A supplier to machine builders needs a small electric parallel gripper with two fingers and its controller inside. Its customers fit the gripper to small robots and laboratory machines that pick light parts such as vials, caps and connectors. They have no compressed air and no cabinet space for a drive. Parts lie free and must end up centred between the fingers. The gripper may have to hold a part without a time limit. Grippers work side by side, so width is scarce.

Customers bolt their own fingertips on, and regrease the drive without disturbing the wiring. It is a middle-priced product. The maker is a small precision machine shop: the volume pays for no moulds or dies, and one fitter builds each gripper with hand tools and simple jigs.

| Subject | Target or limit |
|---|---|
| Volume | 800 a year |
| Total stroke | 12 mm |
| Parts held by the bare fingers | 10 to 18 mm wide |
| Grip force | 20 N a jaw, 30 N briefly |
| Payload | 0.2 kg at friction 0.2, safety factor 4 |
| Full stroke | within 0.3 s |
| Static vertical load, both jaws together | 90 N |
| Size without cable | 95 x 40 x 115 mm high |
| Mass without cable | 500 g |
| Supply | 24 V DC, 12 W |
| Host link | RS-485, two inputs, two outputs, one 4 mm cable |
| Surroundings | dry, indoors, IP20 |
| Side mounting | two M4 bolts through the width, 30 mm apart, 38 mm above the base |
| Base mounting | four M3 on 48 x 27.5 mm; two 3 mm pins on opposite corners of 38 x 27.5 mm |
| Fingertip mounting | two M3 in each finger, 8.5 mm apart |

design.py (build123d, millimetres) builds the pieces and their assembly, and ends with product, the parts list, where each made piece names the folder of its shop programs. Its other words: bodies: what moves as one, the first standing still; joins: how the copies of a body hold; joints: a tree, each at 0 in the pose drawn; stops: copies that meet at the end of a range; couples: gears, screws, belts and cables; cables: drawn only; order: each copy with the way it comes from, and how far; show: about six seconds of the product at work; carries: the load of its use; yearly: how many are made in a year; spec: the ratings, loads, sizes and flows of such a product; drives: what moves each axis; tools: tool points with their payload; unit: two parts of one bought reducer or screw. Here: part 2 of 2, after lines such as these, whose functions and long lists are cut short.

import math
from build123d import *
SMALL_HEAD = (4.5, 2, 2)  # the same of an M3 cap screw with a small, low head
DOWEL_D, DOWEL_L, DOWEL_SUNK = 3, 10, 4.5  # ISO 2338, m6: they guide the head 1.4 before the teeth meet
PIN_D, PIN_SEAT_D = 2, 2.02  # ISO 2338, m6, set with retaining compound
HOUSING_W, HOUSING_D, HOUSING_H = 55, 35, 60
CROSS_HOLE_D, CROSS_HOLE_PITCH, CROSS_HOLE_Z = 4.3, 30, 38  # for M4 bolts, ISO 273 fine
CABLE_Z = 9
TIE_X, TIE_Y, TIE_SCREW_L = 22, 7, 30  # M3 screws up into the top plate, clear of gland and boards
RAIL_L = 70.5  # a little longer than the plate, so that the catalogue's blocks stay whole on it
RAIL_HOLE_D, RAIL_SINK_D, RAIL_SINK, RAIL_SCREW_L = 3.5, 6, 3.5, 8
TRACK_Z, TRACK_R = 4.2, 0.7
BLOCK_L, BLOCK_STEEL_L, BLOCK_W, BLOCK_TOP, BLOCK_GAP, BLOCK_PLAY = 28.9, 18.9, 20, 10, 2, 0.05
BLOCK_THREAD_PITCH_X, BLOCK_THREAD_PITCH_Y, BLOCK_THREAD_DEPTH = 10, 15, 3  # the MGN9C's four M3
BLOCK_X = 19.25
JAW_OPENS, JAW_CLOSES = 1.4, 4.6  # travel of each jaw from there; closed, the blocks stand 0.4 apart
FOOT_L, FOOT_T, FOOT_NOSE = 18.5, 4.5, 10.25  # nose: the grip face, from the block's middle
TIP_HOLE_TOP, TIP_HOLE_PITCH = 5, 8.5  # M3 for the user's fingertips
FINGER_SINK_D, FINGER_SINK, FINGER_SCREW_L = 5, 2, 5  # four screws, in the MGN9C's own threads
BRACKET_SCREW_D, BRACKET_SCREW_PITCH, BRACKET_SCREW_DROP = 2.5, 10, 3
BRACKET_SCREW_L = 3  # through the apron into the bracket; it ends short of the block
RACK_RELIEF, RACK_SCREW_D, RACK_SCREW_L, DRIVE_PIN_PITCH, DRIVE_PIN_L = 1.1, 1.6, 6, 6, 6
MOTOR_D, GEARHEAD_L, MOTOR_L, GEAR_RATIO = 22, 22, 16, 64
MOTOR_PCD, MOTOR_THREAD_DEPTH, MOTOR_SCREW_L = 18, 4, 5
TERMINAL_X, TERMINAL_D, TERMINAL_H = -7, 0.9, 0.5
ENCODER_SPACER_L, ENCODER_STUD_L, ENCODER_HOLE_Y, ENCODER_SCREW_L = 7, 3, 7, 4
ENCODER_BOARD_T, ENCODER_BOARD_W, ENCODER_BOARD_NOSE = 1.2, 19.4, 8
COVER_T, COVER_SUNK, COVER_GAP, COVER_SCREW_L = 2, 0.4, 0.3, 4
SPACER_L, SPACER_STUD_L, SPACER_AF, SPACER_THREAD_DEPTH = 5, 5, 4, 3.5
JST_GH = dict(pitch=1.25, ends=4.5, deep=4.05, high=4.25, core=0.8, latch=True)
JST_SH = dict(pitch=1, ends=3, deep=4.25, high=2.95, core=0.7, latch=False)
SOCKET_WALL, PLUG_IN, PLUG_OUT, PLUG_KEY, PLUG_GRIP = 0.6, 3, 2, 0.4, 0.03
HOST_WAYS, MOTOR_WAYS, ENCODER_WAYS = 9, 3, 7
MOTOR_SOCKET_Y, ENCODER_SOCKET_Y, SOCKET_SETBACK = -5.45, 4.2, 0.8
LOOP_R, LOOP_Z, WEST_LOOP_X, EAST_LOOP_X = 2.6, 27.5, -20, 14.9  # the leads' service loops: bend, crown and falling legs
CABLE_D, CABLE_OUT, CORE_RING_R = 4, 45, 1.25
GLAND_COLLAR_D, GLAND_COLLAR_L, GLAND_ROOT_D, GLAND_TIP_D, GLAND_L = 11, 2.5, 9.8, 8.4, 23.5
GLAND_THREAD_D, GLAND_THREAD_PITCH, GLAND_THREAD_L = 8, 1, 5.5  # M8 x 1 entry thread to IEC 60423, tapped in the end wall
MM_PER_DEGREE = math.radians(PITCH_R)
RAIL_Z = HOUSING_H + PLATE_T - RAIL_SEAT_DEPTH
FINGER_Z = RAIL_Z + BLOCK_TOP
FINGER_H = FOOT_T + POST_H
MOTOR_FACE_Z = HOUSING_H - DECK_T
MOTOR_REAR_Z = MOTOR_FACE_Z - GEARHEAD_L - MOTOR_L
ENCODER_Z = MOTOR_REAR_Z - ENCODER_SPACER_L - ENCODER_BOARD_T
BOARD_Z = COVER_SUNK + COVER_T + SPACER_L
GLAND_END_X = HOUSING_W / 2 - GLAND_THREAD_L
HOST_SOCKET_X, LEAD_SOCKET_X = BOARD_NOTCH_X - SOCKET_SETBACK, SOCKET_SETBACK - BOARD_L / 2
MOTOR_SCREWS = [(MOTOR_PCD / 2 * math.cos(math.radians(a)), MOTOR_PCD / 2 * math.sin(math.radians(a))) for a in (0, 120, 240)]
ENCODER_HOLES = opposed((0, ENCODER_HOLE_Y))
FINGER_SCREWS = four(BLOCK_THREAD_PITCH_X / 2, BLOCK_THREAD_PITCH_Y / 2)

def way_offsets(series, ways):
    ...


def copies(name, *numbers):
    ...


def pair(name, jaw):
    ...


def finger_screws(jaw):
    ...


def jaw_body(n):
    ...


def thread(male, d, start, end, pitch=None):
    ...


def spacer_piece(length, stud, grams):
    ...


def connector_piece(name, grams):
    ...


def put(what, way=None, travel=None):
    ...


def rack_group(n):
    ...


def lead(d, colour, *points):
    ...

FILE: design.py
def service_loop(y, falls_x, out, series):
    """Over the crown, down the bay and into a plug under the control board. out: -1 in the west bay, 1 in the east."""
    low, inward = BOARD_Z - series["high"] / 2, [-out, 0, 0]
    plug_x, over = (PLUG_BACK_X, out) if out < 0 else (HOST_SOCKET_X + PLUG_OUT, -out)
    return [((falls_x - 2 * over * LOOP_R, y, LOOP_Z), ABOVE), ((falls_x - over * LOOP_R, y, LOOP_Z + LOOP_R), [over, 0, 0]),
            ((falls_x, y, LOOP_Z), BELOW), ((falls_x, y, low + abs(falls_x - plug_x)), BELOW), ((plug_x, y, low), inward)]


def host_cores():
    """Nine cores, eight round one in the jacket, rise from its end and fan out into their loop."""
    turns = [math.radians(10 + 360 * k / (HOST_WAYS - 1)) for k in range(HOST_WAYS - 1)]
    ring = sorted([(0, 0), *((CORE_RING_R * math.sin(a), CORE_RING_R * math.cos(a)) for a in turns)])
    colours, bend = ("red", "black", "green", "yellow", "white", "grey", "violet", "blue", "brown"), LOOP_R + CORE_RING_R
    return [lead(JST_GH["core"], colour, ((GLAND_END_X, y0, CABLE_Z + z0), WEST), ((GLAND_END_X - bend + z0, y0, CABLE_Z + bend), ABOVE),
                 *service_loop(y, EAST_LOOP_X, 1, JST_GH))
            for colour, (y0, z0), y in zip(colours, ring, way_offsets(JST_GH, HOST_WAYS))]


def motor_leads():
    top = MOTOR_REAR_Z - TERMINAL_H
    return [lead(JST_GH["core"], colour, ((TERMINAL_X, y, top), BELOW), ((TERMINAL_X - LOOP_R, y, top - LOOP_R), WEST),
                 ((WEST_LOOP_X + 3 * LOOP_R, y, top - LOOP_R), WEST), ((WEST_LOOP_X + 2 * LOOP_R, y, top), ABOVE), *service_loop(y, WEST_LOOP_X, -1, JST_GH))
            for colour, y in zip(("red", "yellow", "blue"), (MOTOR_SOCKET_Y + y for y in way_offsets(JST_GH, MOTOR_WAYS)))]


def encoder_leads():
    top, bend = ENCODER_Z + ENCODER_BOARD_T + JST_SH["high"] / 2, 3.2 * JST_SH["core"]
    return [lead(JST_SH["core"], colour, ((PLUG_BACK_X, y, top), WEST), ((PLUG_BACK_X - bend, y, top + bend), ABOVE), *service_loop(y, WEST_LOOP_X, -1, JST_SH))
            for colour, y in zip(("red", "black", "white", "yellow", "green", "blue", "grey"), (ENCODER_SOCKET_Y + y for y in way_offsets(JST_SH, ENCODER_WAYS)))]


ABOVE, BELOW, EAST, WEST = [0, 0, 1], [0, 0, -1], [1, 0, 0], [-1, 0, 0]
PLUG_BACK_X = LEAD_SOCKET_X - PLUG_OUT
OPEN, CLOSED = -JAW_OPENS / MM_PER_DEGREE, JAW_CLOSES / MM_PER_DEGREE
GRIP_POINT = [FOOT_NOSE - BLOCK_X, 0, FINGER_Z + FINGER_H - TIP_HOLE_TOP - TIP_HOLE_PITCH / 2]
GEAR_MOTOR = "brushless planetary gear motor 22 mm with gearbox 64:1 and rear shaft, 24 V, 0.3 A, 50 rpm, 0.36 N m"
BLUE, YELLOW, SILVER = "#3f68a4 anodised aluminium", "#b9a846 anodised aluminium", "#b4b4b4 anodised aluminium"

product = {
    "name": "Electric parallel two-finger gripper",
    "yearly": 800,
    "pieces": {
        "Housing": {"folder": "housing", "material": "aluminium 6061-T6", "finish": BLUE},
        "Bottom cover": {"folder": "bottom_cover", "material": "aluminium 5052-H32", "finish": BLUE},
        "Top plate": {"folder": "top_plate", "material": "aluminium 6061-T6", "finish": YELLOW},
        "Finger": {"folder": "finger", "material": "aluminium 6061-T6", "finish": SILVER},
        "Drive bracket": {"folder": "drive_bracket", "material": "stainless steel 304", "finish": "stainless steel"},
        "Rack": {"folder": "rack", "material": "case-hardening steel 16MnCr5", "finish": "blackened steel"},
        "Pinion": {"folder": "pinion", "material": "case-hardening steel 16MnCr5", "finish": "blackened steel"},
        "Wear strip": {"folder": "wear_strip", "material": "acetal (POM)", "finish": "white plastic"},
        "Magnet hub": {"folder": "magnet_hub", "material": "brass C360", "finish": "brass"},
        "Control board": {"folder": "control_board", "material": "FR4", "finish": "green plastic"},
        "Encoder board": {"folder": "encoder_board", "material": "FR4", "finish": "green plastic"},
        "Rail": {"bought": f"profile rail miniature 9, {RAIL_L} long", "material": "stainless bearing steel", "finish": "stainless steel", "grams": 27},
        "Guide block": {"bought": "ball carriage for profile rail miniature 9, standard, 1.86 kN", "material": "stainless bearing steel", "finish": "stainless steel", "grams": 16,
                        "threads": [thread(False, 3, (x, y, BLOCK_TOP), (x, y, BLOCK_TOP - BLOCK_THREAD_DEPTH)) for x, y in FINGER_SCREWS]},
        "Gearhead case": {"bought": GEAR_MOTOR, "material": "steel", "finish": "steel", "grams": 30,
                          "threads": [thread(False, 2, (x, y, 0), (x, y, -MOTOR_THREAD_DEPTH)) for x, y in MOTOR_SCREWS]},
        "Gearhead output": {"bought": GEAR_MOTOR, "material": "steel", "finish": "steel", "grams": 17},
        "Output bearing": {"bought": GEAR_MOTOR, "material": "bearing steel", "finish": "ground steel", "grams": 0.6},
        "Motor case": {"bought": GEAR_MOTOR, "material": "aluminium", "finish": "aluminium", "grams": 8,
                       "threads": [thread(False, 2, (x, y, 0), (x, y, SPACER_THREAD_DEPTH)) for x, y in ENCODER_HOLES]},
        "Motor stator": {"bought": GEAR_MOTOR, "material": "copper", "finish": "copper", "grams": 15},
        "Motor rotor": {"bought": GEAR_MOTOR, "material": "steel", "finish": "steel", "grams": 6},
        "Rotor bearing": {"bought": GEAR_MOTOR, "material": "bearing steel", "finish": "ground steel", "grams": 0.2},
        "Encoder magnet": {"bought": "MAGNET 6x2.5"},  # magnetised across its diameter
        "Host socket": connector_piece(f"JST GH board socket, {HOST_WAYS} ways, side entry, 50 V 1 A", 0.3),
        "Host plug": connector_piece(f"JST GH plug, {HOST_WAYS} ways, 50 V 1 A", 0.2),
        "Motor socket": connector_piece(f"JST GH board socket, {MOTOR_WAYS} ways, side entry, 50 V 1 A", 0.15),
        "Motor plug": connector_piece(f"JST GH plug, {MOTOR_WAYS} ways, 50 V 1 A", 0.1),
        "Encoder socket": connector_piece(f"JST SH board socket, {ENCODER_WAYS} ways, side entry, 50 V 1 A", 0.15),
        "Encoder plug": connector_piece(f"JST SH plug, {ENCODER_WAYS} ways, 50 V 1 A", 0.1),
        "Cable gland": {"bought": f"cable gland M{GLAND_THREAD_D} x {GLAND_THREAD_PITCH} with bend protection, cable 3 to 4.5 mm, nylon", "material": "PA6", "finish": "black plastic", "grams": 2,
                        "threads": [thread(True, GLAND_THREAD_D, (0, 0, 0), (0, 0, -GLAND_THREAD_L), GLAND_THREAD_PITCH)]},
        "Board spacer": spacer_piece(SPACER_L, SPACER_STUD_L, 0.6),
        "Encoder spacer": spacer_piece(ENCODER_SPACER_L, ENCODER_STUD_L, 0.8),
        "Tie screw": {"bought": f"ISO4762 M3x{TIE_SCREW_L}"},
        "Rail screw": {"bought": f"ISO4762 M3x{RAIL_SCREW_L}"},
        "Finger screw": {"bought": f"socket cap screw M3x{FINGER_SCREW_L} with small low head {SMALL_HEAD[0]} x {SMALL_HEAD[1]}, stainless", "material": "stainless steel", "finish": "stainless steel", "grams": 0.5,
                         "threads": [thread(True, 3, (0, 0, 0), (0, 0, -FINGER_SCREW_L))]},
        "Bracket screw": {"bought": f"ISO4762 M{BRACKET_SCREW_D}x{BRACKET_SCREW_L}", "finish": "stainless steel"},
        "Rack screw": {"bought": f"ISO4762 M{RACK_SCREW_D}x{RACK_SCREW_L}"},
        "Encoder screw": {"bought": f"ISO7045 M2x{ENCODER_SCREW_L}"},
        "Motor screw": {"bought": f"ISO10642 M2x{MOTOR_SCREW_L}"},
        "Cover screw": {"bought": f"ISO10642 M2x{COVER_SCREW_L}"},
        "Plate dowel": {"bought": f"ISO2338 {DOWEL_D}x{DOWEL_L}"},
        "Drive pin": {"bought": f"ISO2338 {PIN_D}x{DRIVE_PIN_L}"},
    },
    "bodies": {
        "frame": ["Housing-1"],
        "pinion": ["Gearhead output-1", "Pinion-1"],
        "rotor": ["Motor rotor-1", "Magnet hub-1", "Encoder magnet-1"],
        "left jaw": jaw_body(1),
        "right jaw": jaw_body(2),
    },
    # The spacers' studs and all screws except the cover's are set with medium threadlocker, which isn't listed
    "joins": [
        *([pin, "Housing-1", "press"] for pin in copies("Plate dowel", 1, 2)),
        *([pin, f"Rack-{n}", "glue"] for n in (1, 2) for pin in pair("Drive pin", n)),
        ["Pinion-1", "Gearhead output-1", "glue"],
        ["Magnet hub-1", "Motor rotor-1", "glue"],
        ["Encoder magnet-1", "Magnet hub-1", "glue"],
        *([header, "Control board-1", "solder"] for header in ("Host socket-1", "Motor socket-1", "Encoder socket-1")),
        ["Encoder socket-2", "Encoder board-1", "solder"],
        ["Host plug-1", "Host socket-1", "snap"],
        ["Motor plug-1", "Motor socket-1", "snap"],
        *([f"Encoder plug-{n}", f"Encoder socket-{n}", "press"] for n in (1, 2)),  # they hold by their contact springs and side pips
    ],
    "joints": [
        {"name": "grip", "type": "hinge", "on": "frame", "moves": "pinion", "at": [0, 0, MOTOR_FACE_Z], "axis": ABOVE, "range": [OPEN, CLOSED]},
        {"name": "rotor", "type": "hinge", "on": "frame", "moves": "rotor", "at": [0, 0, MOTOR_REAR_Z], "axis": ABOVE},
        {"name": "left jaw", "type": "slide", "on": "frame", "moves": "left jaw", "at": [-BLOCK_X, 0, RAIL_Z + TRACK_Z], "axis": EAST, "range": [-JAW_OPENS, JAW_CLOSES]},
        {"name": "right jaw", "type": "slide", "on": "frame", "moves": "right jaw", "at": [BLOCK_X, 0, RAIL_Z + TRACK_Z], "axis": WEST, "range": [-JAW_OPENS, JAW_CLOSES]},
    ],
    "stops": [{"joint": joint, "at": at, "between": [f"Rack-{n}", "Top plate-1"]}
              for n, joint in ((1, "left jaw"), (2, "right jaw")) for at in (-JAW_OPENS, JAW_CLOSES)],
    # The greased mesh has 0.08 of backlash, so positions repeat when they are approached from one side.
    "couples": [
        {"follows": "rotor", "drive": "grip", "ratio": GEAR_RATIO, "between": ["Motor rotor-1", "Gearhead output-1"], "unit": True},
        {"follows": "left jaw", "drive": "grip", "ratio": MM_PER_DEGREE, "between": ["Rack-1", "Pinion-1"]},
        {"follows": "right jaw", "drive": "grip", "ratio": MM_PER_DEGREE, "between": ["Rack-2", "Pinion-1"]},
    ],
    # 5.8 mN m (8.7 peak) x 64 x 0.65 at the pinion gives 24 N (36 peak) on each jaw before friction; 3,200 rpm closes the 12 mm in 0.23 s.
    "drives": [{"joint": "grip", "by": ["Motor stator-1", "Motor rotor-1"], "rated": 0.24, "peak": 0.36, "speed": 300, "brake": False}],
    "tools": [{"on": "Finger-1", "at": GRIP_POINT, "payload_kg": 0.2}],
    # Supply rails
    #   24 V, rated 0.5 A (0.06 A holding, 0.25 A peak): from the host, by two cores of the cable to J1, then the 0.5 A fuse F1, reverse diode D1 and clamp D2.
    #     The host's emergency stop takes this rail away, and with it the bridge's supply.
    #     Like most grippers of its class it has no brake: the grip ends with the supply, and the jaws are homed when it returns.
    #   3.3 V, 0.1 A: from the step-down converter U3, for the processor, the transceiver and the angle sensor.
    # Loads and signals
    #   Motor, 0.2 A rated and 0.3 A peak: three-phase bridge U2 (2.5 A), J2 (1 A), three leads.
    #     At 0.33 A in the shunt the bridge's comparator pulls its enable line low, whatever the processor does: 2.8 W in the winding at most.
    #   Angle sensor and the motor's NTC thermistor, both on the encoder board: SPI and an analogue input of the processor U1, J3, seven leads.
    #   Host, by J1 and seven cores of the cable: RS-485 by U4, which bears 70 V; two inputs of either polarity by the optocouplers U5 and U6,
    #     with a common of their own; two outputs by the low-side switches U7 and U8, which limit current and heat and clamp a coil.
    # Each lead has a service loop, about 50 long in all, so the control board is plugged 20 below its place and then lifted in.
    "cables": [
        {"d": CABLE_D, "finish": "black rubber",
         "through": [["frame", [HOUSING_W / 2 + CABLE_OUT, 0, CABLE_Z], WEST], ["frame", [GLAND_END_X, 0, CABLE_Z], WEST]]},
        *host_cores(), *motor_leads(), *encoder_leads(),
    ],
    "order": [
        put(["Housing-1"]),
        put(copies("Plate dowel", 1, 2), ABOVE, 12),
        {"group": "encoder", "steps": [put(["Encoder board-1"]), put(["Encoder socket-2"], ABOVE, 5), put(["Encoder plug-2"], WEST, 6)]},
        {"group": "drive", "steps": [
            put(["Gearhead case-1", "Gearhead output-1", *copies("Output bearing", 1, 2), "Motor case-1", "Motor stator-1", "Motor rotor-1", *copies("Rotor bearing", 1, 2)]),
            put(["Pinion-1"], ABOVE, 8),
            put(["Magnet hub-1"], BELOW, 6),
            put(["Encoder magnet-1"], BELOW, 6),
            put(copies("Encoder spacer", 1, 2), BELOW, 8),
            put(["@encoder"], BELOW, 8),
            put(copies("Encoder screw", 1, 2), BELOW, 8)]},
        put(["@drive"], BELOW, 68),
        put(copies("Motor screw", 1, 2, 3), ABOVE, 12),
        {"group": "head", "steps": [
            put(["Top plate-1"]),
            put(["Rail-1"], ABOVE, 8),  # held against the seat's rear flank while its screws are tightened
            put(copies("Rail screw", 1, 2, 3, 4), ABOVE, 15),
            put(["Guide block-1"], WEST, 35),
            put(["Guide block-2"], EAST, 35),
            rack_group(1), {"put": ["@rack 1"], "path": [[JAW_CLOSES - JAW_OPENS, 0, 0], [0, 0, -25]]},
            put(["Finger-1"], ABOVE, 12),
            put(pair("Bracket screw", 1), [0, -1, 0], 12),
            rack_group(2), {"put": ["@rack 2"], "path": [[JAW_OPENS - JAW_CLOSES, 0, 0], [0, 0, -25]]},
            put(["Finger-2"], ABOVE, 12),
            put(pair("Bracket screw", 2), [0, 1, 0], 12),
            # Racks on their closed stops, a feeler between the blocks, and each bracket pushed against its block's side
            put(finger_screws(1) + finger_screws(2), ABOVE, 28),
            put(copies("Wear strip", 1, 2), BELOW, 8)]},  # their grease keeps them in until the deck closes the channels
        # Both jaws are held on their open stops, which times the racks alike. The dowels enter first, then the chamfered teeth.
        put(["@head"], ABOVE, 12),
        put(copies("Tie screw", 1, 2, 3, 4), BELOW, 70),
        put(["Cable gland-1"], EAST, 10),
        {"group": "controller", "steps": [
            put(["Control board-1"]),
            put(["Host socket-1", "Motor socket-1", "Encoder socket-1"], BELOW, 6),
            put(["Host plug-1"], EAST, 6),
            put(["Motor plug-1", "Encoder plug-1"], WEST, 6)]},
        put(["@controller"], BELOW, 20),
        put(copies("Board spacer", 1, 2, 3, 4), BELOW, 15),
        put(["Bottom cover-1"], BELOW, 6),
        put(copies("Cover screw", 1, 2, 3, 4), BELOW, 8),
    ],
    "show": [
        {"move": {"grip": OPEN}, "seconds": 0.6},
        {"move": {"grip": 0.7 * CLOSED}, "seconds": 0.8},
        {"move": {"grip": CLOSED}, "seconds": 1.2, "steady": True},
        {"move": {"grip": CLOSED}, "seconds": 0.6},
        {"move": {"grip": OPEN}, "seconds": 1},
        {"move": {"grip": CLOSED}, "seconds": 0.5},
        {"move": {"grip": OPEN}, "seconds": 0.6},
        {"move": {"grip": 0}, "seconds": 0.7},
    ],
    "carries": [{"on": ["Finger-1", "Finger-2"], "newtons": 90}],
    "spec": {
        "grams": 380,
        "size": [RAIL_L / 2 + HOUSING_W / 2 + GLAND_L, HOUSING_D, FINGER_Z + FINGER_H],
        "mates": [["Housing-1", f"holes {CROSS_HOLE_PITCH}"]],
        "volts": 24, "watts": 12, "ip": 20,  # watts: the supply's rating
        "work": [{"drive": "grip", "by": "motor", "out": "left jaw", "travel": JAW_OPENS + JAW_CLOSES, "newtons": 20, "rated": 200}],
        "loads": [{"on": "Finger-1", "newtons": 36, "way": WEST, "at": GRIP_POINT}],
    },
}
